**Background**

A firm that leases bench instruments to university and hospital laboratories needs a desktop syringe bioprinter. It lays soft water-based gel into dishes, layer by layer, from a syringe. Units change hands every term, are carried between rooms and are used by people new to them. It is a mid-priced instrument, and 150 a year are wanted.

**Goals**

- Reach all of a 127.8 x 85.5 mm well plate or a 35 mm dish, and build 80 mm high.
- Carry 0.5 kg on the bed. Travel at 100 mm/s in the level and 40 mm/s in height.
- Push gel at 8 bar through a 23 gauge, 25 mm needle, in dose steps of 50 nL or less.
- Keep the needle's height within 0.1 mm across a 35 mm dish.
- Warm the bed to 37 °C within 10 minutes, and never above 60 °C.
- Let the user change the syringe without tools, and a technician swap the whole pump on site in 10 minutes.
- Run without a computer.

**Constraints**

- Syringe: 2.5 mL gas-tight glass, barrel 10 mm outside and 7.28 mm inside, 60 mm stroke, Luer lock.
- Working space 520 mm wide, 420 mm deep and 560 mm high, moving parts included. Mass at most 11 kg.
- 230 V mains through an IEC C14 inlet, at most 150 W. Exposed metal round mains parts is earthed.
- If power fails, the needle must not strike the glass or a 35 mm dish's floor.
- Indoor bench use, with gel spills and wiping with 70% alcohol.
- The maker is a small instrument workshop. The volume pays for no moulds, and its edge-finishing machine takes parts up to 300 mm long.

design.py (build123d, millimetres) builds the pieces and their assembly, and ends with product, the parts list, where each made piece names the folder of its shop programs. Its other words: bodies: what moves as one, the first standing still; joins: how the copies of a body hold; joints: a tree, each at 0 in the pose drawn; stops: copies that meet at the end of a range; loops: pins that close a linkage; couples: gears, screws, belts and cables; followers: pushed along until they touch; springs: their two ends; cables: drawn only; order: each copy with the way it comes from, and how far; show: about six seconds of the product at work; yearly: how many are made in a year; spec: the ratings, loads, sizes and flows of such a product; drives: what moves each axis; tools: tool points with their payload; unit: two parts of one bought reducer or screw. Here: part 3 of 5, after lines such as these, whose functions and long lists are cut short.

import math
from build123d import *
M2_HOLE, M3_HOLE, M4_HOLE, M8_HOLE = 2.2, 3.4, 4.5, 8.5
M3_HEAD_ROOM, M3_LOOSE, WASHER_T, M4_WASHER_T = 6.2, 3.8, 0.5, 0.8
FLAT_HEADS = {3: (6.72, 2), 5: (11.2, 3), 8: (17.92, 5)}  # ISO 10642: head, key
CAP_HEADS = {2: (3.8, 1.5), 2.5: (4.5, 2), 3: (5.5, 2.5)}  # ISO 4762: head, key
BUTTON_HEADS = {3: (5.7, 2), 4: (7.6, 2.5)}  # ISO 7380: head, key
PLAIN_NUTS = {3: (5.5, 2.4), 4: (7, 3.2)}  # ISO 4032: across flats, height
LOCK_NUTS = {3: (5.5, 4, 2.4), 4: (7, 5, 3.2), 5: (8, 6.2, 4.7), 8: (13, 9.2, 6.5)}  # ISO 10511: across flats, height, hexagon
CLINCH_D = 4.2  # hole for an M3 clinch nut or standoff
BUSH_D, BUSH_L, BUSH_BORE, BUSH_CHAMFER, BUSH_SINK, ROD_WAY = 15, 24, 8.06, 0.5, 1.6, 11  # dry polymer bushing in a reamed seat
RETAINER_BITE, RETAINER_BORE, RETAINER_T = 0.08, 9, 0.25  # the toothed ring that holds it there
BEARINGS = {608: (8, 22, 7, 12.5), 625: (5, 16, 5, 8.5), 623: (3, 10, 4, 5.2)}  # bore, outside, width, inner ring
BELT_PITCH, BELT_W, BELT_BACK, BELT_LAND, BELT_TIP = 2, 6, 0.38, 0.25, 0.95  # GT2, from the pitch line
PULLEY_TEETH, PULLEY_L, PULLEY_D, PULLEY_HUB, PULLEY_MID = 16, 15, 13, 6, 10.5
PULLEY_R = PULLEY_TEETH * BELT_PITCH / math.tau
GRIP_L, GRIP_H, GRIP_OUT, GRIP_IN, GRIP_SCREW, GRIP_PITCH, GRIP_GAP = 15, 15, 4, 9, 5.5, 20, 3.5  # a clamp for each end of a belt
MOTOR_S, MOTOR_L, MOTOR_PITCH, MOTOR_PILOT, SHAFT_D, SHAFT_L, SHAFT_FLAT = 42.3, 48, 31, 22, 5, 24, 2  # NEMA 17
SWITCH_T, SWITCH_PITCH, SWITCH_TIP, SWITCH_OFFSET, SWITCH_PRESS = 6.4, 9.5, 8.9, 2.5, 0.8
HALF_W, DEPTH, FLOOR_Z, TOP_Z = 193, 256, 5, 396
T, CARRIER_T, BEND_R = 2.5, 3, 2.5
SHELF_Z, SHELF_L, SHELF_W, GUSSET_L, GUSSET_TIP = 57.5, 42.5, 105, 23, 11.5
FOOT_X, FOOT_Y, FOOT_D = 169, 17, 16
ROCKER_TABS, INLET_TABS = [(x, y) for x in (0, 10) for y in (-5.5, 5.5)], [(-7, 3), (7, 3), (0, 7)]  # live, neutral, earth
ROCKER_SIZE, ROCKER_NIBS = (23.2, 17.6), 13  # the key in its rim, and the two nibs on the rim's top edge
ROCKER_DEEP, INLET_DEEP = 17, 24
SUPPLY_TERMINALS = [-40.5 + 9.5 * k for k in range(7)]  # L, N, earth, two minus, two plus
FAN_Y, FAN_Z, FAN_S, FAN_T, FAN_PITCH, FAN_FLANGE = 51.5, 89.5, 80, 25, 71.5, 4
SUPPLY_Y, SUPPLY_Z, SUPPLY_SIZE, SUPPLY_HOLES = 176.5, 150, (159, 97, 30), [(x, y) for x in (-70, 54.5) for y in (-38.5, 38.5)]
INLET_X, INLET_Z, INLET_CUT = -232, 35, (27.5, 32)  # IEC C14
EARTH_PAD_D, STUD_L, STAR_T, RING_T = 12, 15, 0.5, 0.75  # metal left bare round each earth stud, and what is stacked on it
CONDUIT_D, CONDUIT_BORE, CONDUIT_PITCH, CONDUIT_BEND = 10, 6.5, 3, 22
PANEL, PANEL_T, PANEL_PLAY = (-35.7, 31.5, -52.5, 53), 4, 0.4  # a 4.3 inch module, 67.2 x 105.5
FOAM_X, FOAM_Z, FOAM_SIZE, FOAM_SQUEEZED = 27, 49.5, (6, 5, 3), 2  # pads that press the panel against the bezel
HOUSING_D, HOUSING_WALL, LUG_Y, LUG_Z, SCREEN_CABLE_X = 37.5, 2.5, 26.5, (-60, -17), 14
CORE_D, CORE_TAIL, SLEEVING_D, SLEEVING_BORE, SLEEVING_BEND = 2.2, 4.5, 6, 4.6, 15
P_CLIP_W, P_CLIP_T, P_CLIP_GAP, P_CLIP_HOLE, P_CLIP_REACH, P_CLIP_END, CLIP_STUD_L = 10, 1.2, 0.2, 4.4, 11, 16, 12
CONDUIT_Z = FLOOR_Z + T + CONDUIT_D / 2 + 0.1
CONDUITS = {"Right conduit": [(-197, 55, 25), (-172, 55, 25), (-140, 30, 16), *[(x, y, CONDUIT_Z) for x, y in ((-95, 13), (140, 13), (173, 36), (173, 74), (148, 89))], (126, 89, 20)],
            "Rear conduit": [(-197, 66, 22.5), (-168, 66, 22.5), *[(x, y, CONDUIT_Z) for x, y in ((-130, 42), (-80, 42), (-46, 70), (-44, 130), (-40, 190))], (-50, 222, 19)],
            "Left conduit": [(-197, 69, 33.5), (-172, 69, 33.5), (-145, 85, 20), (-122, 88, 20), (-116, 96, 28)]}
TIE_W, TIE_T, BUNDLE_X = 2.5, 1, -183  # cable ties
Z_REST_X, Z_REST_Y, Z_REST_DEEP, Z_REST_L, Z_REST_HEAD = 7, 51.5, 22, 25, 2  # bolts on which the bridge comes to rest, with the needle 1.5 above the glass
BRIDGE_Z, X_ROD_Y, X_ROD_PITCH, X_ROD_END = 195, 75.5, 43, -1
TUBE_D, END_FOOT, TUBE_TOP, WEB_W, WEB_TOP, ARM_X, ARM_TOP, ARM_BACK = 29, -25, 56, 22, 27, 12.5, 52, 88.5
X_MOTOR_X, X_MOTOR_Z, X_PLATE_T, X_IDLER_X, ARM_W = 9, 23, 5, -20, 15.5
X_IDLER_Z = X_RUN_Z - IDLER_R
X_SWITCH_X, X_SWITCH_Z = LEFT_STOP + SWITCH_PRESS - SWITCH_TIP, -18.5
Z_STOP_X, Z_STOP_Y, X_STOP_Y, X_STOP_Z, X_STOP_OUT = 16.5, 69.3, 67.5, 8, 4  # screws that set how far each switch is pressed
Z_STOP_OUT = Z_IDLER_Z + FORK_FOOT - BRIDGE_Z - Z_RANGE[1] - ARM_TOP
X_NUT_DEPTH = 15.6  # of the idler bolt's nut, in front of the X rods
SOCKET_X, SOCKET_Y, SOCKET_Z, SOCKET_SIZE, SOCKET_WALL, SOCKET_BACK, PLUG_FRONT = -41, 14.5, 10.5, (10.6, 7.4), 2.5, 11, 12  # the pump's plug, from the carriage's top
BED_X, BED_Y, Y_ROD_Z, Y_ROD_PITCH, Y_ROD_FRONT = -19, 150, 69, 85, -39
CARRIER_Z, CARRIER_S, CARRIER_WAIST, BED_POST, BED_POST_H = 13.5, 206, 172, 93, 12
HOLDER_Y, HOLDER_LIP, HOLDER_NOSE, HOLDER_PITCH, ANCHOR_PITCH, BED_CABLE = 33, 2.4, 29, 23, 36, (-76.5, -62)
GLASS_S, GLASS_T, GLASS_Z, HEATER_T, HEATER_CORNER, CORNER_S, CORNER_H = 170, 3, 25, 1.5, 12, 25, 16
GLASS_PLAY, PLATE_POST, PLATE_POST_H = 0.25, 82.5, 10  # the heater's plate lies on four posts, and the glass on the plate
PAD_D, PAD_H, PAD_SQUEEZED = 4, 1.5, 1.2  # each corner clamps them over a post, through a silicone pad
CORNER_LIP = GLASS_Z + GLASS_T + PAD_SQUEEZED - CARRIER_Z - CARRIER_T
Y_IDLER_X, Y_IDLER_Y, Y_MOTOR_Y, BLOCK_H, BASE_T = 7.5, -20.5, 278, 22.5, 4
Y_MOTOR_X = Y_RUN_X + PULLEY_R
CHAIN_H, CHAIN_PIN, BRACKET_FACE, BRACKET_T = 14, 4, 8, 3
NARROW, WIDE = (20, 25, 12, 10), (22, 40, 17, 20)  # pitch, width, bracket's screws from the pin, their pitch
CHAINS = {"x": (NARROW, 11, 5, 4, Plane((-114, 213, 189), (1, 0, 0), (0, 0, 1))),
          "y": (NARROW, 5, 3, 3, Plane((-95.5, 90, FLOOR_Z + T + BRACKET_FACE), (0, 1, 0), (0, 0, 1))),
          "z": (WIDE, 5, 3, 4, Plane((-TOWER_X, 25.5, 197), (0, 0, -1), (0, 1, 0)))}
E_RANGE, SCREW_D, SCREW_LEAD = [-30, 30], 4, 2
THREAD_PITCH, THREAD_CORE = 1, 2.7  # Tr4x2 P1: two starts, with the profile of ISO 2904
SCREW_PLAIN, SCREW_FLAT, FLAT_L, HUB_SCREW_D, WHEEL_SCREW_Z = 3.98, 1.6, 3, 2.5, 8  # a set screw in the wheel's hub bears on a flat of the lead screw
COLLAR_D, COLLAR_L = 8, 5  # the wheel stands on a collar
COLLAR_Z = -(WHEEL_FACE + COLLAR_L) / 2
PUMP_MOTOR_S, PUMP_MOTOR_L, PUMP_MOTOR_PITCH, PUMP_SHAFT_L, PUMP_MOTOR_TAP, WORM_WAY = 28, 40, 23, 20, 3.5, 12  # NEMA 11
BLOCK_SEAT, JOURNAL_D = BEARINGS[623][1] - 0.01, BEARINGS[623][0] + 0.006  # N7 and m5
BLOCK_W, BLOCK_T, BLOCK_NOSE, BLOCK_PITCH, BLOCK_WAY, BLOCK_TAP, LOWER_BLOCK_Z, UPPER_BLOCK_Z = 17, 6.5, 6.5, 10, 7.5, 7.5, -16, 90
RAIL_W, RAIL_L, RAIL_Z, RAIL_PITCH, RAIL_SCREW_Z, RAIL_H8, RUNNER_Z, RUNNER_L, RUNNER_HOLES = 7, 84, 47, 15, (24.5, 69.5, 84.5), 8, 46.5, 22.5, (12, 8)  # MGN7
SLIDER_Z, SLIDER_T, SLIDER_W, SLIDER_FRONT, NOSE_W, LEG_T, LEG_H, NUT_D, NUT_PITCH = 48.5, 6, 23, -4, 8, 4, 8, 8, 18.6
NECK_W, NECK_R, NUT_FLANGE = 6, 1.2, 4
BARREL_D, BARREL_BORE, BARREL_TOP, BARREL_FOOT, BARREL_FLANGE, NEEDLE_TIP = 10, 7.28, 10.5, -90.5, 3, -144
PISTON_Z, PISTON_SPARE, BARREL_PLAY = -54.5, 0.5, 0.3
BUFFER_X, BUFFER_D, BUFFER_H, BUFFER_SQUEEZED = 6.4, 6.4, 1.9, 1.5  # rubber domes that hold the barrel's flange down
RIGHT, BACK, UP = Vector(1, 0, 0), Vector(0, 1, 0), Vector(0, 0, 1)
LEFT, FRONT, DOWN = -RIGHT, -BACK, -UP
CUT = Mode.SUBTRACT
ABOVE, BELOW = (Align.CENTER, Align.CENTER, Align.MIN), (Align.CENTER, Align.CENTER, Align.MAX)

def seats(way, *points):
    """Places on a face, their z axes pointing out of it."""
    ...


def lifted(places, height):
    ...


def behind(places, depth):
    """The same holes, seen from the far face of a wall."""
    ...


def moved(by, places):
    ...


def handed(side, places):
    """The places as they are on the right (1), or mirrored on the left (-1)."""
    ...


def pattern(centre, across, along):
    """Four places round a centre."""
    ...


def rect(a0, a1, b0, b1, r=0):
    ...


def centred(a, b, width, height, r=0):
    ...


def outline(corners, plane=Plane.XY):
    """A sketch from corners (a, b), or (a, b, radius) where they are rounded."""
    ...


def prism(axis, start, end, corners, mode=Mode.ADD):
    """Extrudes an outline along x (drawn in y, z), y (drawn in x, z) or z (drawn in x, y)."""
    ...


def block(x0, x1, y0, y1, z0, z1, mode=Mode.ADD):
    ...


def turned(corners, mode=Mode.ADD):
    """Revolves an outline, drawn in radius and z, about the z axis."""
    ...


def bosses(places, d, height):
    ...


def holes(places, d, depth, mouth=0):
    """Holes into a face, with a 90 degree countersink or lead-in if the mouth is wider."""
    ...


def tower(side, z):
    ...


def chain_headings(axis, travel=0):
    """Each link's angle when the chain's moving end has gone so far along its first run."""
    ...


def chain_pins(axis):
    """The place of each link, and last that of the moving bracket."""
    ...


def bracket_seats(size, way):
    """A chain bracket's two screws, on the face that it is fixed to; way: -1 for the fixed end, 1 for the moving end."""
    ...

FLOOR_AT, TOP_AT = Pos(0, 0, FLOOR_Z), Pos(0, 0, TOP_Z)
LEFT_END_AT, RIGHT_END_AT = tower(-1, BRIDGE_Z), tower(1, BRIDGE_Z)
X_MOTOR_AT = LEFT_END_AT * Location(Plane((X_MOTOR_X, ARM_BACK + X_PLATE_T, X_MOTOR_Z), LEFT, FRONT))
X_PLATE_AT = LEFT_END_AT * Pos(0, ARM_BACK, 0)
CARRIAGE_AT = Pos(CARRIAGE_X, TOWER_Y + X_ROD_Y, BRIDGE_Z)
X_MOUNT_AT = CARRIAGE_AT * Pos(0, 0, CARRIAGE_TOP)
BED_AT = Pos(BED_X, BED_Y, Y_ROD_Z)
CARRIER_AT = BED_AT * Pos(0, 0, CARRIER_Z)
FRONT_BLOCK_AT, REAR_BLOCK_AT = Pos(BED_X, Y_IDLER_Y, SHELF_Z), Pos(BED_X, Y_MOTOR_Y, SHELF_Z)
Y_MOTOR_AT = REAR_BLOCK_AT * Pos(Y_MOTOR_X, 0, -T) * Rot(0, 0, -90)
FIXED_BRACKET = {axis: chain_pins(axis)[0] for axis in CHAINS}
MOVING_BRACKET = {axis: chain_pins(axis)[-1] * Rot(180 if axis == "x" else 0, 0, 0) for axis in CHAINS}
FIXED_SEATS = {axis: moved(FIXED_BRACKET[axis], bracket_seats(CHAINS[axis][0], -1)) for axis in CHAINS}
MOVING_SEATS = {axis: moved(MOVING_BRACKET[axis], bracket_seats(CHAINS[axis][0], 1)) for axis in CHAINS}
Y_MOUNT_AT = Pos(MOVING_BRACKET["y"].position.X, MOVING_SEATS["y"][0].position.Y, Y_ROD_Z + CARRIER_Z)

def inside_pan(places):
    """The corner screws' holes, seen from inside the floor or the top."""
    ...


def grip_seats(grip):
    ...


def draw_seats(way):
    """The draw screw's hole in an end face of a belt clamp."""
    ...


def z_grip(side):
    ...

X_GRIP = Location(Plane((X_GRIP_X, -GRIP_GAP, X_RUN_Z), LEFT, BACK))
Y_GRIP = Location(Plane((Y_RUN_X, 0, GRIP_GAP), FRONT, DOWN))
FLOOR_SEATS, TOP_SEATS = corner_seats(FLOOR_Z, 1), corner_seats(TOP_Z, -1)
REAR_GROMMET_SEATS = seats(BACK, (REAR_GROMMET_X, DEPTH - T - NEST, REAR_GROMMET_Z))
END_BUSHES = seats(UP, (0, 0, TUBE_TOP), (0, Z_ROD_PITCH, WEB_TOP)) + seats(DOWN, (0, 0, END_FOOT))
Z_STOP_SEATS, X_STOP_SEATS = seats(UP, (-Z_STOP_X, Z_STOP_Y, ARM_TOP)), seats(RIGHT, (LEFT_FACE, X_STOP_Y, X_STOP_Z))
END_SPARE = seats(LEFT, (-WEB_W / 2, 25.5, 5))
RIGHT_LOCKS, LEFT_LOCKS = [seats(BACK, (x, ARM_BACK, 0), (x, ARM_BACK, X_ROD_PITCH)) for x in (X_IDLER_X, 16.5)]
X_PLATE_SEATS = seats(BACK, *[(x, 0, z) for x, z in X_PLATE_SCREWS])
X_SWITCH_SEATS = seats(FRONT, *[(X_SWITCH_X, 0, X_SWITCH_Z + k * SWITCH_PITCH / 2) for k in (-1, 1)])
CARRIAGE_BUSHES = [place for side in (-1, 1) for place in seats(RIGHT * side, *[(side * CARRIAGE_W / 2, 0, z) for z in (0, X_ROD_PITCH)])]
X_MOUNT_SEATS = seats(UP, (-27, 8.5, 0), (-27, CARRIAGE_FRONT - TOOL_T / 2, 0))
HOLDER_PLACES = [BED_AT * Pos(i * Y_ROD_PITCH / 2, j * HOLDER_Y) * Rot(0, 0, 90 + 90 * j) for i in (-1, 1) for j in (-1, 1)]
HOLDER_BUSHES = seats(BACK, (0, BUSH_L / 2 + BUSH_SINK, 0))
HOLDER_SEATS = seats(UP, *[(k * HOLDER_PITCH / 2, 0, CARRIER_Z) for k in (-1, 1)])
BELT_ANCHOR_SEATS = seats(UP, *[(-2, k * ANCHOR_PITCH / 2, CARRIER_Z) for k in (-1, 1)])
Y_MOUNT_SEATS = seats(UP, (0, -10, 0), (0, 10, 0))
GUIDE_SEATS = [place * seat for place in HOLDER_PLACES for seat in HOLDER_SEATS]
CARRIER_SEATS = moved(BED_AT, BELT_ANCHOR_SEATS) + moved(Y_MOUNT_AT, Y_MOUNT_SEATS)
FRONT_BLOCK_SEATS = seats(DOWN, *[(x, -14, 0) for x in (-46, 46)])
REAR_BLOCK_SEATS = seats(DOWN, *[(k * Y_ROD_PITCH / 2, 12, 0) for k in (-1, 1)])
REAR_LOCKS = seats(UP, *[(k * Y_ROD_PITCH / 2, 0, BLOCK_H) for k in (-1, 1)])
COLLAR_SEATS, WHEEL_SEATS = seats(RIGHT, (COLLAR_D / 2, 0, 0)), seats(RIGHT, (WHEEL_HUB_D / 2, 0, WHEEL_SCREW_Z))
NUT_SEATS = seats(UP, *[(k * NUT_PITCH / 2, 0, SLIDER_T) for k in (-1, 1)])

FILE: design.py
# ================================================================ Standard parts
def key_socket(top, across, depth):
    with BuildSketch(Plane.XY.offset(top)) as socket:
        RegularPolygon(across / 2, 6, major_radius=False)
    extrude(socket.sketch, amount=-depth, mode=CUT)


def shank(d, length):
    return [(0, -length), (0.4 * d, -length), (d / 2, 0.1 * d - length)]


def make_countersunk_screw(d, length):
    head, key = FLAT_HEADS[d]
    with BuildPart() as screw:
        turned(shank(d, length) + [(d / 2, (d - head) / 2), (head / 2, 0), (0, 0)])
        key_socket(0, key, 0.4 * d)
    return screw.part


def make_cap_screw(d, length):
    head, key = CAP_HEADS[d]
    with BuildPart() as screw:
        turned(shank(d, length) + [(d / 2, 0), (head / 2, 0), (head / 2, 0.9 * d), (head / 2 - 0.1 * d, d), (0, d)])
        key_socket(d, key, 0.55 * d)
    return screw.part


def make_button_screw(d, length):
    head, key = BUTTON_HEADS[d]
    with BuildPart() as screw:
        turned(shank(d, length) + [(d / 2, 0), (head / 2, 0), (head / 2, 0.55 * d, 0.47 * d), (0, 0.55 * d)])
        key_socket(0.55 * d, key, 0.35 * d)
    return screw.part


def make_set_screw(d, length):
    with BuildPart() as screw:
        turned(shank(d, length) + [(d / 2, 0), (0, 0)])
        key_socket(0, d / 2, d / 2)
    return screw.part


def make_tapping_screw():
    with BuildPart() as screw:
        turned(shank(2.2, 13) + [(1.1, 0), (2.1, 0), (2.1, 1.8, 1), (0, 1.8)])
        block(-1.2, 1.2, -0.3, 0.3, 1, 2, CUT)
        block(-0.3, 0.3, -1.2, 1.2, 1, 2, CUT)
    return screw.part


def make_lock_nut(d):
    across, height, hexagon = LOCK_NUTS[d]
    with BuildPart() as nut:
        with BuildSketch():
            RegularPolygon(across / 2, 6, major_radius=False)
        extrude(amount=hexagon)
        turned([(0, 0), (across / 2 - 0.2, 0), (across / 2 - 0.2, height, d / 5), (0, height)])
        holes([Pos(0, 0, height)], d, height)
    return nut.part


def make_plain_nut(d):
    across, height = PLAIN_NUTS[d]
    with BuildPart() as nut:
        with BuildSketch():
            RegularPolygon(across / 2, 6, major_radius=False)
            Circle(d / 2, mode=CUT)
        extrude(amount=height)
    return nut.part


def make_rest_bolt():
    with BuildPart() as bolt:
        with BuildSketch():
            RegularPolygon(PLAIN_NUTS[3][0] / 2, 6, major_radius=False)
        extrude(amount=Z_REST_HEAD)
        turned(shank(3, Z_REST_L) + [(1.5, 0), (0, 0)])
    return bolt.part


def make_toothed_washer():
    with BuildPart() as washer:
        with BuildSketch():
            Circle(4)
            Circle(2.15, mode=CUT)
            with PolarLocations(4, 8):
                Rectangle(2, 1.2, mode=CUT)
        extrude(amount=STAR_T)
    return washer.part


def make_collar():
    """About its middle; the set screw points along x."""
    with BuildPart() as collar:
        turned(rect(SCREW_D / 2, COLLAR_D / 2, -COLLAR_L / 2, COLLAR_L / 2))
        holes(COLLAR_SEATS, HUB_SCREW_D, COLLAR_D / 2)
    return collar.part


def make_ring(bore, outside, low, high):
    """A washer, insert, standoff or plain sleeve."""
    with BuildPart() as ring:
        turned(rect(bore / 2, outside / 2, low, high))
    return ring.part


def make_clinch_nut():
    with BuildPart() as nut:
        turned([(1.5, -0.9), (CLINCH_D / 2, -0.9), (CLINCH_D / 2, 0), (3.15, 0), (3.15, 1.5), (1.5, 1.5)])
    return nut.part


def make_stud(length):
    with BuildPart() as stud:
        turned([(0, 0), (2, 0), (2, length - 0.5), (1.55, length), (0, length)])
    return stud.part


def make_ring_terminal():
    with BuildPart() as terminal:
        Cylinder(4, RING_T, align=ABOVE)
        block(0, 7, -2, 2, 0, RING_T)
        bosses(seats(RIGHT, (6.5, 0, 2.15)), 4.3, 10.5)
        holes([Pos(0, 0, RING_T)], 4.3, RING_T)
        holes(seats(RIGHT, (17, 0, 2.15)), 3, 8)
    return terminal.part


def make_receptacle():
    """Fully insulated, for a 6.3 x 0.8 tab; its mouth lies on z = 0."""
    with BuildPart() as receptacle:
        prism("z", 0, 11, centred(0, 0, 4.4, 8.6, 1))
        bosses([Location()], 4.2, 16)
        block(-0.4, 0.4, -3.15, 3.15, 0, 9.5, CUT)
        holes([Pos(0, 0, 16)], 2.3, 7)
    return receptacle.part


def make_inner_ring(size):
    bore, _, width, ring = BEARINGS[size]
    return make_ring(bore, ring, 0, width)


def make_outer_ring(size):
    _, outside, width, ring = BEARINGS[size]
    inner, lip, outer, sunk = ring / 2 + 0.05, 0.42 * outside, outside / 2, 0.06 * width
    with BuildPart() as race:
        turned([(inner, sunk), (lip, sunk), (lip, 0), (outer, 0), (outer, width), (lip, width), (lip, width - sunk), (inner, width - sunk)])
    return race.part


def make_bushing():
    with BuildPart() as bush:
        inner, outer, edge = BUSH_BORE / 2, BUSH_D / 2, BUSH_CHAMFER
        turned([(inner + edge, -BUSH_L), (outer - edge, -BUSH_L), (outer, edge - BUSH_L), (outer, 0), (inner + edge, 0), (inner, -edge), (inner, edge - BUSH_L)])
    return bush.part


def make_toothed_ring():
    with BuildPart() as ring:
        with BuildSketch():
            Circle((BUSH_D + RETAINER_BITE) / 2)
            Circle(RETAINER_BORE / 2, mode=CUT)
            with PolarLocations(BUSH_D / 2, 6):
                Rectangle(3, 1.5, mode=CUT)
        extrude(amount=RETAINER_T)
    return ring.part


def make_flange_buffer():
    """As sold; the barrel's flange presses its top flat."""
    with BuildPart() as dome:
        with BuildSketch(Plane.XZ):
            with BuildLine():
                Polyline((BUFFER_D / 2, 0), (0, 0), (0, BUFFER_H))
                TangentArc((0, BUFFER_H), (BUFFER_D / 2, 0), tangent=(1, 0))
            make_face()
        revolve(axis=Axis.Z)
    return dome.part


def make_foam_pad():
    """As sold; the panel squeezes it by a third."""
    with BuildPart() as pad:
        Box(*FOAM_SIZE, align=ABOVE)
    return pad.part


def make_glass_pad():
    """As sold; a bed corner squeezes it by a fifth."""
    with BuildPart() as pad:
        Cylinder(PAD_D / 2, PAD_H, align=ABOVE)
    return pad.part


def make_cable_clip():
    """Stuck on z = 0; the cables run along y."""
    with BuildPart() as clip:
        prism("z", 0, 1.2, centred(0, 0, 13, 16, 1.5))
        prism("y", -4, 4, [(-5.5, 0), (-5.5, 8, 2), (4, 8, 1), (5.5, 3), (4.3, 2.7), (3.2, 6.8), (-4.3, 6.8), (-4.3, 0)])
    return clip.part


def make_p_clip():
    """Drawn closed: it lies on z = 0, the cable runs along y, and the stud is at +x."""
    loop, knee, half = (SLEEVING_D + P_CLIP_T) / 2, 1 + P_CLIP_T / 2, P_CLIP_T / 2
    middle, upper = loop + half, 3 * half + P_CLIP_GAP
    fall = math.degrees(math.asin((middle - upper - knee) / (loop + knee)))
    root = (loop + knee) * math.cos(math.radians(fall))
    with BuildPart() as clip:
        with BuildLine(Plane.XZ) as band:
            Line((P_CLIP_END, half), (0, half))
            CenterArc((0, middle), loop, -90, -270 - fall)
            CenterArc((root, upper + knee), knee, 180 - fall, 90 + fall)
            Line((root, upper), (P_CLIP_END, upper))
        with BuildSketch(Plane((P_CLIP_END, 0, half), BACK, LEFT)):
            Rectangle(P_CLIP_W, P_CLIP_T)
        sweep(path=band.line)
        holes([Pos(P_CLIP_REACH, 0, upper + half)], P_CLIP_HOLE, upper + half)
        fillet(clip.edges().filter_by(Axis.Z).group_by(Axis.X)[-1], 0.4 * P_CLIP_W)
    return clip.part


def make_foot():
    with BuildPart() as foot:
        turned([(0, 0), (FOOT_D / 2, 0), (FOOT_D / 2 - 1.1, -FLOOR_Z, 1.5), (0, -FLOOR_Z)])
    return foot.part


def make_grommet(hole, bore, flange, panel):
    lip = 2.2
    with BuildPart() as grommet:
        turned([(bore / 2, lip, 0.5), (flange / 2, lip, 0.9), (flange / 2, 0), (hole / 2, 0), (hole / 2, -panel), (flange / 2, -panel),
                (flange / 2, -panel - lip, 0.9), (bore / 2, -panel - lip, 0.5)])
    return grommet.part


# ================================================================ Bought units
def octagon(side, corner):
    a, b = side / 2, side / 2 - corner
    return [(a, -b), (a, b), (b, a), (-b, a), (-a, b), (-a, -b), (-b, -a), (b, -a)]


def make_motor_case():
    """NEMA 17: flange on z = 0, connector toward -y."""
    with BuildPart() as case:
        prism("z", -8, 0, octagon(MOTOR_S, 4))
        prism("z", 9 - MOTOR_L, -8, octagon(MOTOR_S - 0.4, 5.5))
        prism("z", -MOTOR_L, 9 - MOTOR_L, octagon(MOTOR_S, 4))
        bosses([Location()], MOTOR_PILOT, 2)
        holes([Pos(0, 0, 2)], SHAFT_D + 0.1, 9)
        holes(pattern(Location(), MOTOR_PITCH, MOTOR_PITCH), 3, 4.5)
        rear = behind([Location()], MOTOR_L)[0]
        holes(pattern(rear, MOTOR_PITCH, MOTOR_PITCH), 6, 2)
        holes([rear], 9, 1.5)
    return case.part


def make_motor_screws():
    with BuildPart() as heads:
        places = pattern(behind([Location()], MOTOR_L - 2)[0], MOTOR_PITCH, MOTOR_PITCH)
        bosses(places, 5.4, 2)
        with Locations(*lifted(places, 2)):
            Box(3, 0.7, 2, mode=CUT)
            Box(0.7, 3, 2, mode=CUT)
    return heads.part

def make_motor_plug():
    with BuildPart() as plug:
        block(-8, 8, -MOTOR_S / 2, -MOTOR_S / 2 - 5, 1 - MOTOR_L, 8 - MOTOR_L)
        block(-7, 7, -MOTOR_S / 2, -MOTOR_S / 2 - 8, 2.2 - MOTOR_L, 6.8 - MOTOR_L)
        block(-2, 2, -MOTOR_S / 2, -MOTOR_S / 2 - 8, 1.4 - MOTOR_L, 2.2 - MOTOR_L)  # the key
    return plug.part


def make_motor_shaft(length=SHAFT_L):
    with BuildPart() as shaft:
        turned([(0, -4.8), (SHAFT_D / 2, -4.8), (SHAFT_D / 2, length - 0.3), (SHAFT_D / 2 - 0.3, length), (0, length)])
        block(-SHAFT_D, SHAFT_D, SHAFT_FLAT, SHAFT_D, 4, length, CUT)
    return shaft.part


def make_pump_motor_caps():
    """NEMA 11: flange on z = 0."""
    with BuildPart() as caps:
        prism("z", -6, 0, octagon(PUMP_MOTOR_S, 1.5))
        prism("z", -PUMP_MOTOR_L, 8 - PUMP_MOTOR_L, octagon(PUMP_MOTOR_S, 2.5))
        bosses([Location()], MOTOR_PILOT, 2)
        holes([Pos(0, 0, 2)], SHAFT_D + 0.1, 7)
        holes(pattern(Location(), PUMP_MOTOR_PITCH, PUMP_MOTOR_PITCH), 2.5, PUMP_MOTOR_TAP)
    return caps.part


def make_pump_motor_stator():
    with BuildPart() as stator:
        prism("z", 8 - PUMP_MOTOR_L, -6, octagon(PUMP_MOTOR_S, 2.5))
    return stator.part


def pulley_screws(height, length):
    """One set screw bears on the shaft's flat, the other on its round."""
    return seats(BACK, (0, SHAFT_FLAT + length, height)) + seats(RIGHT, (SHAFT_D / 2 + length, 0, height))


def make_pulley():
    tips, flange = PULLEY_R - BELT_LAND, PULLEY_D / 2
    with BuildPart() as pulley:
        with BuildSketch(Plane.XY.offset(PULLEY_HUB + 1)):
            Circle(tips)
            with PolarLocations(tips, PULLEY_TEETH):
                Rectangle(1.5, 1.2, mode=CUT)
        extrude(amount=PULLEY_L - PULLEY_HUB - 2)
        turned(rect(0, flange, 0, PULLEY_HUB + 1))
        turned(rect(0, flange, PULLEY_L - 1, PULLEY_L))
        holes([Pos(0, 0, PULLEY_L)], SHAFT_D, PULLEY_L)
        holes(seats(BACK, (0, flange, PULLEY_HUB / 2)) + seats(RIGHT, (flange, 0, PULLEY_HUB / 2)), 3, flange)
    return pulley.part


def make_belt(span, idler_r):
    """Round a pulley at the origin and an idler; the clamped strand runs along +x."""
    lean = 2 * math.atan2(PULLEY_R - idler_r, span)
    hub, wrap = Vector(span, PULLEY_R - idler_r), idler_r * (math.pi - lean)
    length = 2 * span + wrap + PULLEY_R * (math.pi + lean)

    def ray(r, angle):
        return Vector(r * math.cos(angle), r * math.sin(angle))

    def point(s, out):
        if s < span:
            return Vector(s, PULLEY_R + out)
        if s < span + wrap:
            return hub + ray(idler_r + out, math.pi / 2 - (s - span) / idler_r)
        left = 2 * span + wrap - s
        return ray(PULLEY_R + out, lean - math.pi / 2 + min(left, 0) / PULLEY_R) + ray(max(left, 0), lean)

    teeth = range(math.ceil((span + wrap / 2 - length + 1) / BELT_PITCH), math.floor((span + wrap / 2 - 1) / BELT_PITCH) + 1)
    tooth = [(-0.55, BELT_LAND), (-0.3, BELT_TIP), (0.3, BELT_TIP), (0.55, BELT_LAND)]
    inside = [point((k * BELT_PITCH + along) % length, -depth) for k in teeth for along, depth in tooth]
    back = [point(s, BELT_BACK) for s in (0, span, span + wrap / 2, span + wrap, 2 * span + wrap, length - PULLEY_R)]
    with BuildPart() as belt:
        with BuildLine() as smooth:
            Line(*back[:2])
            ThreePointArc(*back[1:4])
            Line(*back[3:5])
            ThreePointArc(*back[4:], back[0])
        extrude(Face(smooth.wire(), [Wire.make_polygon(inside)]).moved(Pos(0, 0, -BELT_W / 2)), amount=BELT_W, dir=UP)
    return belt.part


def chain_plates(width, x, way, inner):
    """The half-thick side plates round one pin: inner ones carry the pin, outer ones its holes."""
    r, low, high = CHAIN_H / 2, *((width / 2 - 3.6, width / 2 - 1.9) if inner else (width / 2 - 1.7, width / 2))
    for side in (-1, 1):
        face = seats(BACK * side, (x, side * low, 0))
        bosses(face, CHAIN_H, high - low)
        block(x, x + way * (r + 0.3), side * low, side * high, -r, r)
        if inner:
            bosses(face, CHAIN_PIN, 3.4)
        else:
            holes(behind(face, 0), CHAIN_PIN + 0.2, high - low)


def make_chain_link(size):
    pitch, width, r = *size[:2], CHAIN_H / 2
    with BuildPart() as link:
        block(r + 0.3, pitch - r - 0.3, -width / 2, width / 2, -r, r)
        block(0, pitch, 3.6 - width / 2, width / 2 - 3.6, 1.5 - r, r - 1.5, CUT)
        chain_plates(width, 0, 1, False)
        chain_plates(width, pitch, -1, True)
    return link.part


def make_chain_bracket(size, way):
    """The fixed end (way = -1) has pins, the moving end (1) holes."""
    _, width, screws, _ = size
    root, end = way * (CHAIN_H / 2 + 0.3), way * (screws + 4)
    with BuildPart() as bracket:
        block(root, end, -width / 2, width / 2, -BRACKET_FACE, CHAIN_H / 2)
        block(root, end, 3.6 - width / 2, width / 2 - 3.6, BRACKET_T - BRACKET_FACE, CHAIN_H / 2, CUT)
        chain_plates(width, 0, way, way < 0)
        holes(lifted(bracket_seats(size, way), BRACKET_T), M3_HOLE, BRACKET_T)
    return bracket.part


def bends(points, radius):
    """A path through the points with its corners rounded: the ends of its straights, each with its direction."""
    points = [Vector(point) for point in points]
    ways = [(b - a).normalized() for a, b in zip(points, points[1:])]
    path = [(points[0], ways[0])]
    for corner, before, after in zip(points[1:], ways, ways[1:]):
        reach = radius * math.tan(math.radians(before.get_angle(after) / 2))
        path += [(corner - before * reach, before), (corner + after * reach, after)]
    return path + [(points[-1], ways[-1])]


def centre_line(points, radius):
    """That path as a wire, from its first point."""
    path = bends([Vector(point) - Vector(points[0]) for point in points], radius)
    with BuildLine() as spine:
        for k, ((start, way), (end, _)) in enumerate(zip(path, path[1:])):
            TangentArc(start, end, tangent=way) if k % 2 else Line(start, end)
    return spine.wire()


def make_sleeve(points):
    """Shrunk onto a pair of cores, so that a P-clip grips all three."""
    wire = centre_line(points, SLEEVING_BEND)
    with BuildPart() as sleeve:
        with BuildSketch(Plane(wire @ 0, z_dir=wire % 0)):
            Circle(SLEEVING_D / 2)
            Circle(SLEEVING_BORE / 2, mode=CUT)
        sweep(path=wire)
    return sleeve.part


def make_conduit(points):
    """Corrugated conduit, from where it leaves the box."""
    wire = centre_line(points, CONDUIT_BEND)
    count = round(2 * wire.length / CONDUIT_PITCH)
    planes = [Plane(wire @ (k / count), (wire % (k / count)).cross(UP), wire % (k / count)) for k in range(count + 1)]
    with BuildPart() as conduit:
        add(Solid.make_loft([Wire.make_circle(CONDUIT_D / 2 - 0.9 * (k % 2), plane) for k, plane in enumerate(planes)], ruled=True))
        sweep(planes[0] * Face(Wire.make_circle(CONDUIT_BORE / 2)), wire, mode=CUT)
    return conduit.part


def cable_tie(loop):
    """Drawn tight round a face."""
    with BuildPart() as tie:
        with BuildSketch():
            add(loop)
            offset(amount=TIE_T)
            add(loop, mode=CUT)
        extrude(amount=TIE_W / 2, both=True)
    return tie.part


def make_floor_tie():
    """Round a conduit and the strip of floor under it."""
    r, top = CONDUIT_D / 2, CONDUIT_Z - FLOOR_Z + CONDUIT_D / 2
    return cable_tie(outline([(-r, 0), (r, 0), (r, top, r - 0.1), (-r, top, r - 0.1)]))


def make_bundle_tie():
    with BuildSketch() as loop:
        Polygon(*[points[0][1:] for points in CONDUITS.values()], align=None)
        offset(amount=CONDUIT_D / 2)
    return cable_tie(loop.sketch)


def make_switch_case():
    """Subminiature microswitch: lies on z = 0, plunger toward +y."""
    with BuildPart() as case:
        prism("z", 0, SWITCH_T, rect(-9.9, 9.9, -2.9, 7.3, 0.5))
        for x in (-8, 0.8, 8):  # solder tags
            block(x - 0.25, x + 0.25, -9.3, -2.9, 1.6, 4.8)
        holes([Pos(k * SWITCH_PITCH / 2, 0, SWITCH_T) for k in (-1, 1)], 2.35, SWITCH_T)
        holes(seats(BACK, (-SWITCH_OFFSET, 7.3, SWITCH_T / 2)), 2.1, 2.2)
    return case.part


def make_switch_plunger():
    with BuildPart() as plunger:
        bosses(seats(BACK, (-SWITCH_OFFSET, 6.1, SWITCH_T / 2)), 2, SWITCH_TIP - 6.1)
    return plunger.part


def make_rocker_housing():
    """The rim lies on z = 0, the rocker tips about y."""
    with BuildPart() as housing:
        prism("z", 0, 2.2, centred(0, 0, 32, 25, 1))
        chamfer(housing.edges().group_by(Axis.Z)[-1], 0.5)
        block(-14.95, 14.95, -10.95, 10.95, -ROCKER_DEEP, 0)
        for k in (-1, 1):  # snaps
            prism("y", -4.9, 4.9, [(k * 14.9, -T), (k * 15.7, -T), (k * 14.9, -11)])
        bosses([Pos(15.3, k * ROCKER_NIBS / 2) for k in (-1, 1)], 2.8, 1.5)
        prism("z", -5.7, 3, centred(0, 0, ROCKER_SIZE[0] + 0.8, ROCKER_SIZE[1] + 0.3), CUT)
        holes(seats(BACK, (0, 10.7, 1.1)), 1.3, 21.4)
        for x, y in ROCKER_TABS:
            block(x - 0.4, x + 0.4, y - 3.15, y + 3.15, -ROCKER_DEEP - 9, -ROCKER_DEEP)
    return housing.part


def make_rocker():
    """About its pivot, level."""
    long, wide = [size / 2 for size in ROCKER_SIZE]
    with BuildPart() as rocker:
        prism("y", -wide, wide, [(0, 2.4), (long - 0.3, 4.3, 0.5), (long, -2), (-long, -2), (0.3 - long, 4.3, 0.5)])
        bosses(seats(BACK, (0, -10.65, 0)), 1.2, 21.3)
    return rocker.part


def make_inlet():
    """IEC C14 with fuse drawer: the flange's back lies on z = 0."""
    with BuildPart() as inlet:
        prism("z", 0, 3, centred(0, 0, 31, 36, 2))
        prism("z", -INLET_DEEP, 0, centred(0, 0, INLET_CUT[0] - 0.4, INLET_CUT[1] - 0.4, 2.3))
        prism("z", -13.5, 3, [(-12.3, -3.3), (12.3, -3.3), (12.3, 8.3), (7.3, 13.3), (-7.3, 13.3), (-12.3, 8.3)], CUT)
        for x, y in INLET_TABS:
            block(x - 1, x + 1, y - 2, y + 2, -14, 1.5)
            block(x - 0.4, x + 0.4, y - 3.15, y + 3.15, -INLET_DEEP - 9, -INLET_DEEP)
        for k in (-1, 1):  # snaps
            prism("y", -4, 4, [(k * 13.3, -T), (k * 14.4, -T), (k * 13.3, -9)])
        block(-12, 12, -14.2, -6.2, 1.5, 3, CUT)
        block(-11.5, 11.5, -13.7, -7.7, 1.5, 3)  # fuse drawer
    return inlet.part


def make_supply():
    """The base lies on z = 0, the terminals at +x."""
    length, width, height = SUPPLY_SIZE
    edge = length / 2 - 17
    with BuildPart() as supply:
        block(-length / 2, edge, -width / 2, width / 2, 0, height)
        block(edge, length / 2, -width / 2, width / 2, 0, 1.5)
        block(edge, length / 2 - 2, SUPPLY_TERMINALS[0] - 5.5, SUPPLY_TERMINALS[-1] + 5.5, 0, height - 5)
        for y in SUPPLY_TERMINALS:
            block(edge, length / 2, y - 4, y + 4, height - 13, height, CUT)
        bosses([Pos(edge + 8, y, height - 13) for y in SUPPLY_TERMINALS], 6.6, 2.5)
        with Locations((-8.5, 0, height)), GridLocations(8, 42, 16, 2):  # vents
            Box(3, 34, 2, mode=CUT)
        holes(seats(DOWN, *[(x, y, 0) for x, y in SUPPLY_HOLES]), 3, 4)
    return supply.part


def make_terminal_cover():
    length, _, height = SUPPLY_SIZE
    with BuildPart() as cover:
        prism("y", SUPPLY_TERMINALS[0] - 5.5, SUPPLY_TERMINALS[-1] + 5.5,
              [(length / 2 - 17, height), (length / 2, height), (length / 2, height - 7), (length / 2 - 1.2, height - 7), (length / 2 - 1.2, height - 1.2), (length / 2 - 17, height - 1.2)])
    return cover.part


def make_fan_frame():
    """The outlet, with the struts, lies on z = 0."""
    with BuildPart() as frame:
        for z in (0, FAN_T - FAN_FLANGE):
            prism("z", z, z + FAN_FLANGE, centred(0, 0, FAN_S, FAN_S, 3.5))
        Cylinder(FAN_S / 2 - 0.2, FAN_T, align=ABOVE)
        holes([Pos(0, 0, FAN_T)], 76.4, FAN_T)
        Cylinder(17.5, 3, align=ABOVE)
        block(-39, 39, -2, 2, 0, 3)
        block(-2, 2, -39, 39, 0, 3)
        bosses([Location()], 8, 18)
        holes(pattern(Pos(0, 0, FAN_T), FAN_PITCH, FAN_PITCH), 4.3, FAN_T)
    return frame.part


def make_fan_rotor():
    with BuildPart() as rotor:
        turned([(4.05, 3.4), (17.5, 3.4), (17.5, FAN_T - 1, 1.4), (0, FAN_T - 1), (0, 18.2), (4.05, 18.2)])
        with Locations(*[Rot(0, 0, k * 360 / 7) * Pos(24.5, 0, 13.5) * Rot(50, 0, 0) for k in range(7)]):
            Box(23, 21, 1.2)
    return rotor.part


def make_usb_socket():
    """USB type B, on the board's top face, its mouth at x = 0."""
    with BuildPart() as socket:
        block(-16.3, 0, -6, 6, 0, 10.9)
        prism("x", -9, 0, [(-4.25, 1.6), (4.25, 1.6), (4.25, 7.7), (2.6, 9.4), (-2.6, 9.4), (-4.25, 7.7)], CUT)
        block(-9, -0.5, -2.8, 2.8, 3.9, 7.1)
    return socket.part


def make_card_socket():
    """For an SD card, on the board's top face, its mouth at x = 0."""
    with BuildPart() as socket:
        block(-30, 0, -14, 14, 0, 3.2)
        block(-28.5, 0, -12.1, 12.1, 0.5, 2.7, CUT)
    return socket.part


def make_pump_socket():
    """Six poles: the flange's back lies on z = 0, the catch toward +y."""
    width, height = SOCKET_SIZE
    with BuildPart() as socket:
        prism("z", -SOCKET_BACK, 7, centred(0, 0, width, height, 0.5))
        prism("z", 0, 1.2, centred(0, 0, width + 4, height - 2))
        for k in (-1, 1):  # snaps
            prism("y", -2, 2, [(k * width / 2, -SOCKET_WALL), (k * (width / 2 + 0.8), -SOCKET_WALL), (k * width / 2, -8)])
        prism("x", -1.5, 1.5, [(height / 2, 3.5), (height / 2 + 0.7, 3.5), (height / 2, 6)])
        prism("z", 0, 7, PLUG_NOSE, CUT)
    return socket.part


PLUG_NOSE = [(-4.3, -2.7), (4.3, -2.7), (4.3, 1.7), (3.3, 2.7), (-3.3, 2.7), (-4.3, 1.7)]  # keyed by two corners


def make_pump_plug():
    """As it sits in its socket."""
    top = SOCKET_SIZE[1] / 2
    with BuildPart() as plug:
        prism("z", 7, PLUG_FRONT, centred(0, 0, *SOCKET_SIZE, 0.5))
        prism("z", 0.2, 7, [(x - math.copysign(0.05, x), y - math.copysign(0.05, y)) for x, y in PLUG_NOSE])
        prism("x", -1.5, 1.5, [(top, PLUG_FRONT), (top + 1.6, PLUG_FRONT), (top + 1.6, 1.5), (top + 0.8, 1.5), (top + 0.1, 3.4), (top + 0.8, 3.4),
                               (top + 0.8, PLUG_FRONT - 1.5), (top, PLUG_FRONT - 1.5)])  # latch
    return plug.part


def make_touch_panel():
    with BuildPart() as panel:
        prism("y", 0, PANEL_T, rect(*PANEL))
        prism("y", PANEL_T, PANEL_T + 4, rect(-26, 26, -44, 44))  # its graphics board
        block(SCREEN_CABLE_X - 8, SCREEN_CABLE_X + 8, PANEL_T, 22, -42, -34)
    return panel.part


def make_glass():
    with BuildPart() as glass:
        Box(GLASS_S, GLASS_S, GLASS_T, align=ABOVE)
        chamfer(glass.edges().group_by(Axis.Z)[-1], 0.3)
    return glass.part


def make_heater_plate():
    with BuildPart() as plate:
        prism("z", -HEATER_T, 0, centred(0, 0, GLASS_S, GLASS_S, 0.5))
    return plate.part


def make_heater_mat():
    with BuildPart() as mat:
        prism("z", -2 * HEATER_T, -HEATER_T, octagon(GLASS_S, HEATER_CORNER))
        prism("z", -2 * HEATER_T - 3, -HEATER_T, centred(*BED_CABLE, 12, 16, 2))  # thermistor and lead patch
    return mat.part


def make_thermostat():
    """Stuck under the mat; its leads end in the mat's patch."""
    x, y = BED_CABLE
    with BuildPart() as thermostat:
        prism("z", -2 * HEATER_T - 4, -2 * HEATER_T, centred(x + 21, y, 20, 7.5, 1))
        block(x + 6, x + 12, y - 2.5, y + 2.5, -2 * HEATER_T - 1.5, -2 * HEATER_T)
    return thermostat.part


def rail_section(play):
    w, n = RAIL_W / 2 + play, 2.9 + play
    half = [(w, 0), (w, -2.2 + play), (n, -2.8), (n, -3.3), (w, -3.8 - play), (w, -4.8 - play)]
    return half + [(-x, y) for x, y in half[::-1]]


def make_rail():
    """MGN7: its back lies on y = 0."""
    with BuildPart() as rail:
        prism("z", -RAIL_L / 2, RAIL_L / 2, rail_section(0))
        places = seats(FRONT, *[(0, -4.8, (k - 2.5) * RAIL_PITCH) for k in range(6)])
        holes(places, 2.4, 4.8)
        holes(places, 4.2, 2.3)
    return rail.part


def make_runner():
    with BuildPart() as runner:
        block(-8.5, 8.5, -RAIL_H8, -1.5, -6.75, 6.75)
        block(-8.2, 8.2, 0.3 - RAIL_H8, -1.5, -RUNNER_L / 2, RUNNER_L / 2)
        prism("z", -12, 12, rail_section(0.04), CUT)
        holes(pattern(Location(Plane((0, -RAIL_H8, 0), RIGHT, FRONT)), *RUNNER_HOLES), 2, 2.5)
    return runner.part


def make_lead_screw():
    r, pin, plain, low, high, first = SCREW_D / 2, JOURNAL_D / 2, SCREW_PLAIN / 2, LOWER_BLOCK_Z, UPPER_BLOCK_Z, 14
    rings = [corner for z in range(first, high - 1, THREAD_PITCH) for corner in ((r, z), (THREAD_CORE / 2, z + 0.15), (THREAD_CORE / 2, z + 0.45), (r, z + 0.6))]
    with BuildPart() as screw:
        turned([(0, low - 5), (pin - 0.3, low - 5), (pin, low - 4.7), (pin, low), (plain, low), (plain, first), *rings[1:], (r, high), (pin, high), (pin, high + 4.7), (pin - 0.3, high + 5), (0, high + 5)])
        for z in (WHEEL_SCREW_Z, COLLAR_Z):
            block(SCREW_FLAT, r, -r, r, z - FLAT_L / 2, z + FLAT_L / 2, CUT)
    return screw.part


def make_lead_nut():
    """Its flange lies under z = 0."""
    with BuildPart() as nut:
        prism("z", -NUT_FLANGE, 0, rect(-SLIDER_W / 2, SLIDER_W / 2, SLIDER_FRONT, 3.8, 1))
        Cylinder(NUT_D / 2, UPPER_BLOCK_Z - E_RANGE[1] - SLIDER_Z, align=ABOVE)
        Cylinder(SCREW_D / 2 + 0.04, 30, mode=CUT)
        holes(lifted(NUT_SEATS, -SLIDER_T), 2, NUT_FLANGE)
    return nut.part


def make_thumb_screw():
    with BuildPart() as screw:
        with BuildSketch(Plane.XY.offset(2.5)):
            Circle(5)
            with PolarLocations(5.1, 24):
                Rectangle(0.6, 0.6, rotation=45, mode=CUT)
        extrude(amount=6)
        turned(shank(3, 10) + [(1.5, 0), (3, 0), (3, 2.5), (0, 2.5)])
    return screw.part


def make_barrel():
    """2.5 mL gas-tight syringe; its barrel is drawn from the top of the flange."""
    foot, bottom = BARREL_FOOT - BARREL_TOP, PISTON_Z + E_RANGE[0] - PISTON_SPARE - BARREL_TOP
    with BuildPart() as barrel:
        turned([(0.75, foot), (BARREL_D / 2, foot, 1), (BARREL_D / 2, -BARREL_FLANGE), (8, -BARREL_FLANGE), (8, 0),
                (BARREL_BORE / 2, 0), (BARREL_BORE / 2, bottom), (0.75, bottom)])
        for k in (-1, 1):
            block(-8, 8, k * 6, k * 8, -BARREL_FLANGE, 0, CUT)
    return barrel.part


def make_luer_lock():
    """From the barrel's foot: a collar round a 6% male taper."""
    with BuildPart() as luer:
        turned([(0.75, 0), (4, 0), (4, -4), (4.6, -4.5), (4.6, -9), (4.3, -9.3), (4.6, -9.6), (4.6, -14.5), (4.2, -15), (3, -15), (3, -7),
                (2.25, -7), (2, -15.3), (0.75, -15.3)])
    return luer.part


def make_plunger():
    """From the top of its button."""
    with BuildPart() as plunger:
        turned([(0, 0), (6.5, 0, 1), (6.5, -3, 1), (3, -3), (3, -5.5), (2.5, -6), (2.5, PISTON_Z + 8 - SLIDER_Z), (0, PISTON_Z + 8 - SLIDER_Z)])
        holes([Location()], 3, 5)
    return plunger.part


def make_piston():
    r = BARREL_BORE / 2
    with BuildPart() as piston:
        turned([(0, 0), (r, 0), (r, 2), (r - 0.2, 2.5), (r - 0.2, 5.5), (r, 6), (r, 8), (0, 8)])
    return piston.part


def make_needle_hub():
    """From the barrel's foot: a 6% female taper."""
    with BuildPart() as hub:
        turned([(2.22, -8), (3, -8), (3, -19), (2.2, -22), (1.4, -23), (1.2, -28), (0.32, -28), (0.32, -22), (1.94, -17.3)])
    return hub.part


def make_needle():
    return make_ring(0.34, 0.64, NEEDLE_TIP - BARREL_FOOT, -22)


# ================================================================ Copies, and the order in which they go together
PLACES, BODIES, JOINS, ORDER, JOINTS, COUPLES = {}, {"frame": []}, [], [], [], []


def xyz(vector):
    return [round(value, 3) + 0 for value in vector]


def copies(piece, places, body="frame"):
    """Notes where copies of a piece stand and what they move with; gives their names."""
    known = PLACES.setdefault(piece, [])
    names = [f"{piece}-{len(known) + k + 1}" for k in range(len(places))]
    known += places
    BODIES.setdefault(body, []).extend(names)
    return names


def carried(body, piece):
    return [copy for copy in BODIES[body] if copy.rpartition("-")[0] == piece]


def unit(pieces, place, body="frame"):
    return [name for piece in pieces for name in copies(piece, [place], body)]


def put(names, way=None, travel=40):
    return [{"put": names, "from": xyz(way), "travel": travel} if way else {"put": names}]


def driven(piece, places, body="frame", into=None, travel=20, way=1):
    """Fasteners go in along their own axes, one step for each direction; into: the copy that they are pressed in."""
    by_way = {}
    for name, place in zip(copies(piece, places, body), places):
        by_way.setdefault(tuple(xyz(place.z_axis.direction * way)), []).append(name)
        if into:
            JOINS.append([name, into, "press"])
    return [step for direction, names in by_way.items() for step in put(names, direction, travel)]


def group(name, *steps):
    ORDER.append({"group": name, "steps": sum(steps, [])})
    return [f"@{name}"]


def prepared(piece, place, body="frame", inserts=(), bushes=(), nuts=(), large=()):
    """A piece with what is melted or pressed into it on the bench; the places are the product's."""
    name, = copies(piece, [place], body)
    return group(f"{name} prepared", put([name]), driven("Insert M3", inserts, body, name), driven("Insert M4", large, body, name),
                 driven("Bushing", lifted(bushes, -BUSH_SINK), body, travel=30), driven("Toothed ring", lifted(bushes, -BUSH_SINK), body, name),
                 driven("Clinch nut", nuts, body, name))


def stuck(piece, places, on, body="frame", way=None):
    """Self-adhesive pieces."""
    names = copies(piece, places, body)
    JOINS.extend([name, on, "glue"] for name in names)
    return put(names, way or places[0].z_axis.direction, 20)


def on_washers(places, body="frame", length=10):
    """Cap screws that bear on a print."""
    return driven("Washer M3", places, body) + driven(f"Cap screw M3x{length}", lifted(places, WASHER_T), body, travel=length + 6)


def hinge(name, on, place, **more):
    JOINTS.append({"name": name, "type": "hinge", "on": on, "moves": name, "at": xyz(place.position), "axis": xyz(place.z_axis.direction), **more})


def idler(name, size, count, centre, body, way):
    """Ball bearings side by side, slid into their fork."""
    width, steps = BEARINGS[size][2], []
    for k in range(count):
        place = centre * Pos(0, 0, (k - count / 2) * width)
        steps += put(copies(f"Bearing {size} inner ring", [place], body) + copies(f"Bearing {size} outer ring", [place], name), way)
    hinge(name, body, centre)
    return steps


def motor(kind, name, place, belt_height, body):
    """A NEMA 17 motor with its pulley."""
    pulley = place * Pos(0, 0, belt_height - PULLEY_MID)
    return group(f"{name} with pulley",
                 put(unit([f"{kind} case", f"{kind} screws", f"{kind} plug"], place, body) + copies(f"{kind} shaft", [place], name)),
                 driven("Pulley", [pulley], name, travel=25), driven("Set screw M3x4", moved(pulley, pulley_screws(PULLEY_HUB / 2, 4)), name, travel=6))


def belt(piece, name, slide, place, grip, way, body, moving, path):
    """Lays a belt round pulley and idler and clamps its ends to the slide; the draw screw sets its tension before the last screw is tightened."""
    band, = copies(piece, [place], body)
    fixed, free = [grip * Pos(k * GRIP_PITCH / 2, 0) for k in (way, -way)]
    top = Pos(0, -GRIP_SCREW, GRIP_H)
    steps = [{"put": [band], "in_place": "wound"}, {"put": prepared("Belt grip", fixed, moving, moved(fixed, draw_seats(-way))), "path": path}]
    steps += driven("Cap screw M3x20", [fixed * top], moving, travel=22) + [{"put": copies("Belt tensioner", [free], moving), "path": path}]
    steps += driven("Cap screw M3x25", moved(free, draw_seats(-way)), moving, travel=27) + on_washers([free * top], moving, 20)
    clamp = carried(moving, "Belt grip")[-1]
    pulley, = [copy for copy in BODIES[f"{name} motor"] if copy.startswith("Pulley")]
    hinge(f"{name} motor", body, place)
    ratio = -360 / (PULLEY_TEETH * BELT_PITCH) * sum(place.x_axis.direction)
    COUPLES.append({"follows": f"{name} motor", "drive": slide, "ratio": round(ratio, 2), "between": [pulley, clamp], "belt": band})
    COUPLES.append({"follows": f"{name} idler", "drive": f"{name} motor", "between": [BODIES[f"{name} idler"][0], pulley], "belt": band})
    return steps


def switch(name, place, screw_seats, body, screw="Tapping screw"):
    """A home switch, screwed to a face."""
    tip = place * Pos(-SWITCH_OFFSET, SWITCH_TIP, SWITCH_T / 2)
    JOINTS.append({"name": name, "type": "slide", "on": body, "moves": name, "at": xyz(tip.position), "axis": xyz(-place.y_axis.direction), "range": [0, 1]})
    return (put(copies("Switch case", [place], body) + copies("Switch plunger", [place], name), screw_seats[0].z_axis.direction, 10)
            + driven(screw, lifted(screw_seats, SWITCH_T), body))


def bracket(axis, way, body):
    piece = f"{'Wide' if CHAINS[axis][0] == WIDE else 'Narrow'} {'fixed' if way < 0 else 'moving'} bracket"
    place, places = (FIXED_BRACKET[axis], FIXED_SEATS[axis]) if way < 0 else (MOVING_BRACKET[axis], MOVING_SEATS[axis])
    return driven(piece, [place], body) + driven("Cap screw M3x8", lifted(places, BRACKET_T), body)


def chain_turns(axis, travel):
    headings = chain_headings(axis, travel)
    return [b - a for a, b in zip([0] + headings, headings)]


def chain(axis, body):
    """Each link is a body on a hinge."""
    names = []
    for k, (pin, turn) in enumerate(zip(chain_pins(axis), chain_turns(axis, 0))):
        link = f"{axis} link {k + 1}"
        names += copies("Wide link" if CHAINS[axis][0] == WIDE else "Narrow link", [pin], link)
        hinge(link, body, pin * Rot(90, 0, 0), limp=True, range=[-turn - 2, 48 - turn])
        body = link
    return [{"put": names[k::2], "in_place": "threaded"} for k in (0, 1)]


def earth(stud, sheet, *levels):
    """A stud in bare metal. Each level is a toothed washer, ring terminals at the angles given, one for each wire, and a nut."""
    steps, z = driven("Earth stud", [stud], into=sheet, way=-1), T
    for angles in levels:
        steps += driven("Toothed washer", lifted([stud], z))
        z += STAR_T
        for angle in angles:
            steps += driven("Ring terminal", [stud * Pos(0, 0, z) * Rot(0, 0, angle)])
            z += RING_T
        steps += driven("Earth nut", lifted([stud], z))
        z += PLAIN_NUTS[4][1]
    return steps


def build_carrier():
    steps = put(copies("Bed carrier", [CARRIER_AT], "bed"))
    for post, height in ((BED_POST, BED_POST_H), (PLATE_POST, PLATE_POST_H)):
        steps += driven(f"Standoff M3x{height}", pattern(CARRIER_AT, 2 * post, 2 * post), "bed", "Bed carrier-1", way=-1)
    steps += driven("Bed grommet", [CARRIER_AT * Pos(*BED_CABLE, CARRIER_T)], "bed")
    steps += put(prepared("Belt anchor", BED_AT, "bed", moved(BED_AT, BELT_ANCHOR_SEATS + grip_seats(Y_GRIP))), DOWN)
    steps += put(prepared("Y chain mount", Y_MOUNT_AT, "bed", moved(Y_MOUNT_AT, Y_MOUNT_SEATS) + MOVING_SEATS["y"]), DOWN)
    return group("carrier", steps, driven("Countersunk screw M3x8", lifted(CARRIER_SEATS, CARRIER_T), "bed"), bracket("y", 1, "bed"))


def lay_bed():
    """Heater, glass and corners go on last, once the bare carrier runs freely from end to end."""
    level = BED_AT * Pos(0, 0, GLASS_Z)
    corners = [CARRIER_AT * Rot(0, 0, 90 * k) * Pos(BED_POST, BED_POST, CARRIER_T) for k in range(4)]
    steps = put(unit(["Heater plate", "Heater mat", "Thermostat"], level, "bed"), UP) + put(copies("Glass", [level], "bed"), UP)  # not bonded: each grows by itself as it warms
    JOINS.extend([["Heater mat-1", "Heater plate-1", "glue"], ["Thermostat-1", "Heater mat-1", "glue"]])
    for place in corners:
        name, = copies("Bed corner", [place], "bed")
        pad = moved(place, seats(DOWN, (PLATE_POST - BED_POST, PLATE_POST - BED_POST, CORNER_LIP)))
        steps += put(group(f"{name} with pad", put([name]), stuck("Glass pad", pad, name, "bed")), UP)
    return steps + driven("Bed screw", lifted(corners, CORNER_H), "bed")


def build_base():
    """The floor plate with the whole Y axis. The bush holders ride on the fixed rods, which align them, when the carrier is screwed to them."""
    centre = Location(Plane((BED_X + Y_IDLER_X, Y_IDLER_Y, Y_ROD_Z), z_dir=DOWN))
    front, rear, locks = moved(FRONT_BLOCK_AT, FRONT_BLOCK_SEATS), moved(REAR_BLOCK_AT, REAR_BLOCK_SEATS), moved(REAR_BLOCK_AT, REAR_LOCKS)
    rods = seats(BACK, *[(BED_X + k * Y_ROD_PITCH / 2, Y_ROD_FRONT, Y_ROD_Z) for k in (-1, 1)])
    holders = [put(prepared("Bush holder", place, "bed", moved(place, HOLDER_SEATS), moved(place, HOLDER_BUSHES)), BACK, 260) for place in HOLDER_PLACES]
    axis = group("y axis", put(prepared("Front block", FRONT_BLOCK_AT, inserts=front)), idler("y idler", 608, 1, centre, "frame", BACK), driven("Guide rod", rods),
                 *holders, put(prepared("Rear block", REAR_BLOCK_AT, inserts=rear + locks), BACK), driven("Set screw M3x6", lifted(locks, -1)))
    nuts = inside_pan(FLOOR_SEATS + handed(-1, FLOOR_SEATS)) + behind(FIXED_SEATS["y"], T)
    feet = stuck("Foot", pattern(Pos(0, DEPTH / 2, FLOOR_Z), 2 * FOOT_X, DEPTH - 2 * FOOT_Y), "Floor plate-1", way=DOWN)
    under = lifted([centre], Y_ROD_Z - SHELF_Z + T)
    return group("base", put(prepared("Floor plate", FLOOR_AT, nuts=nuts)), feet, bracket("y", -1, "frame"),
                 driven("Small grommet", REAR_GROMMET_SEATS, travel=10),
                 put(axis, UP, 60), driven("Button screw M3x8", lifted(front + rear, T), travel=12),
                 driven("Countersunk screw M8x40", [FRONT_BLOCK_AT * Pos(Y_IDLER_X, 0, BLOCK_H)], travel=45),
                 driven("Washer M8", under), driven("Lock nut M8", lifted(under, 1.6)),
                 put(motor("Axis motor", "y motor", Y_MOTOR_AT, Y_ROD_Z - SHELF_Z + T, "frame"), DOWN),
                 on_washers(pattern(Y_MOTOR_AT * Pos(0, 0, T + BASE_T), MOTOR_PITCH, MOTOR_PITCH)),
                 put(build_carrier(), UP, 60), driven("Button screw M3x8", lifted(GUIDE_SEATS, CARRIER_T), "bed"),
                 belt("Y belt", "y", "y", Location(Plane((BED_X + Y_MOTOR_X, Y_MOTOR_Y, Y_ROD_Z), FRONT, DOWN)), BED_AT * Y_GRIP, -1, "frame", "bed", [[0, 0, -15]]),
                 chain("y", "frame"), lay_bed())

def build_bridge():
    def end_fittings(side):
        at = tower(side, BRIDGE_Z)
        return moved(at, grip_seats(z_grip(side)) + handed(side, END_SPARE + Z_STOP_SEATS)), moved(at, handed(side, END_BUSHES))

    (left_inserts, left_bushes), (right_inserts, right_bushes) = end_fittings(-1), end_fittings(1)
    left_locks, right_locks, plate_seats = moved(LEFT_END_AT, LEFT_LOCKS), moved(RIGHT_END_AT, RIGHT_LOCKS), moved(X_PLATE_AT, X_PLATE_SEATS)
    x_stop, z_stops = moved(LEFT_END_AT, X_STOP_SEATS), [left_inserts[-1], right_inserts[-1]]
    centre = RIGHT_END_AT * Location(Plane((X_IDLER_X, X_ROD_Y, X_IDLER_Z), UP, BACK))
    rods = moved(LEFT_END_AT, seats(RIGHT, (X_ROD_END, X_ROD_Y, 0), (X_ROD_END, X_ROD_Y, X_ROD_PITCH)))
    right = group("right end", put(prepared("Right bridge end", RIGHT_END_AT, "bridge", right_inserts + right_locks, right_bushes)),
                  idler("x idler", 625, 2, centre, "bridge", LEFT), driven("Lock nut M5", behind([centre], X_NUT_DEPTH), "bridge", travel=10),
                  driven("Countersunk screw M5x35", lifted([centre], ARM_BACK - X_ROD_Y), "bridge", travel=40))
    home = LEFT_END_AT * Location(Plane((X_SWITCH_X, ARM_BACK, X_SWITCH_Z), DOWN, FRONT))
    plate = group("x drive", put(prepared("X motor plate", X_PLATE_AT, "bridge", FIXED_SEATS["x"])), bracket("x", -1, "bridge"),
                  switch("x switch", home, moved(X_PLATE_AT, X_SWITCH_SEATS), "bridge"),
                  put(motor("Axis motor", "x motor", X_MOTOR_AT, ARM_BACK + X_PLATE_T - X_ROD_Y, "bridge"), BACK),
                  driven("Countersunk screw M3x8", pattern(X_MOTOR_AT * Pos(0, 0, X_PLATE_T), MOTOR_PITCH, MOTOR_PITCH), "bridge"))
    carriage = prepared("Carriage", CARRIAGE_AT, "carriage", moved(CARRIAGE_AT, grip_seats(X_GRIP)) + [X_MOUNT_AT * X_MOUNT_SEATS[0]], moved(CARRIAGE_AT, CARRIAGE_BUSHES))
    return group("bridge", put(prepared("Left bridge end", LEFT_END_AT, "bridge", left_inserts + left_locks + plate_seats + x_stop + MOVING_SEATS["z"], left_bushes)),
                 driven("X stop screw", lifted(x_stop, X_STOP_OUT), "bridge"), bracket("z", 1, "bridge"),
                 driven("Guide rod", rods, "bridge", travel=30), put(carriage, RIGHT, 160), put(right, RIGHT),
                 driven("Set screw M3x8", lifted(left_locks, -1), "bridge"), driven("Z stop screw", lifted(z_stops, Z_STOP_OUT), "bridge"),
                 driven("Button screw M3x6", [left_inserts[-2], right_inserts[-2]], "bridge"), put(plate, BACK), on_washers(lifted(plate_seats, X_PLATE_T), "bridge"))
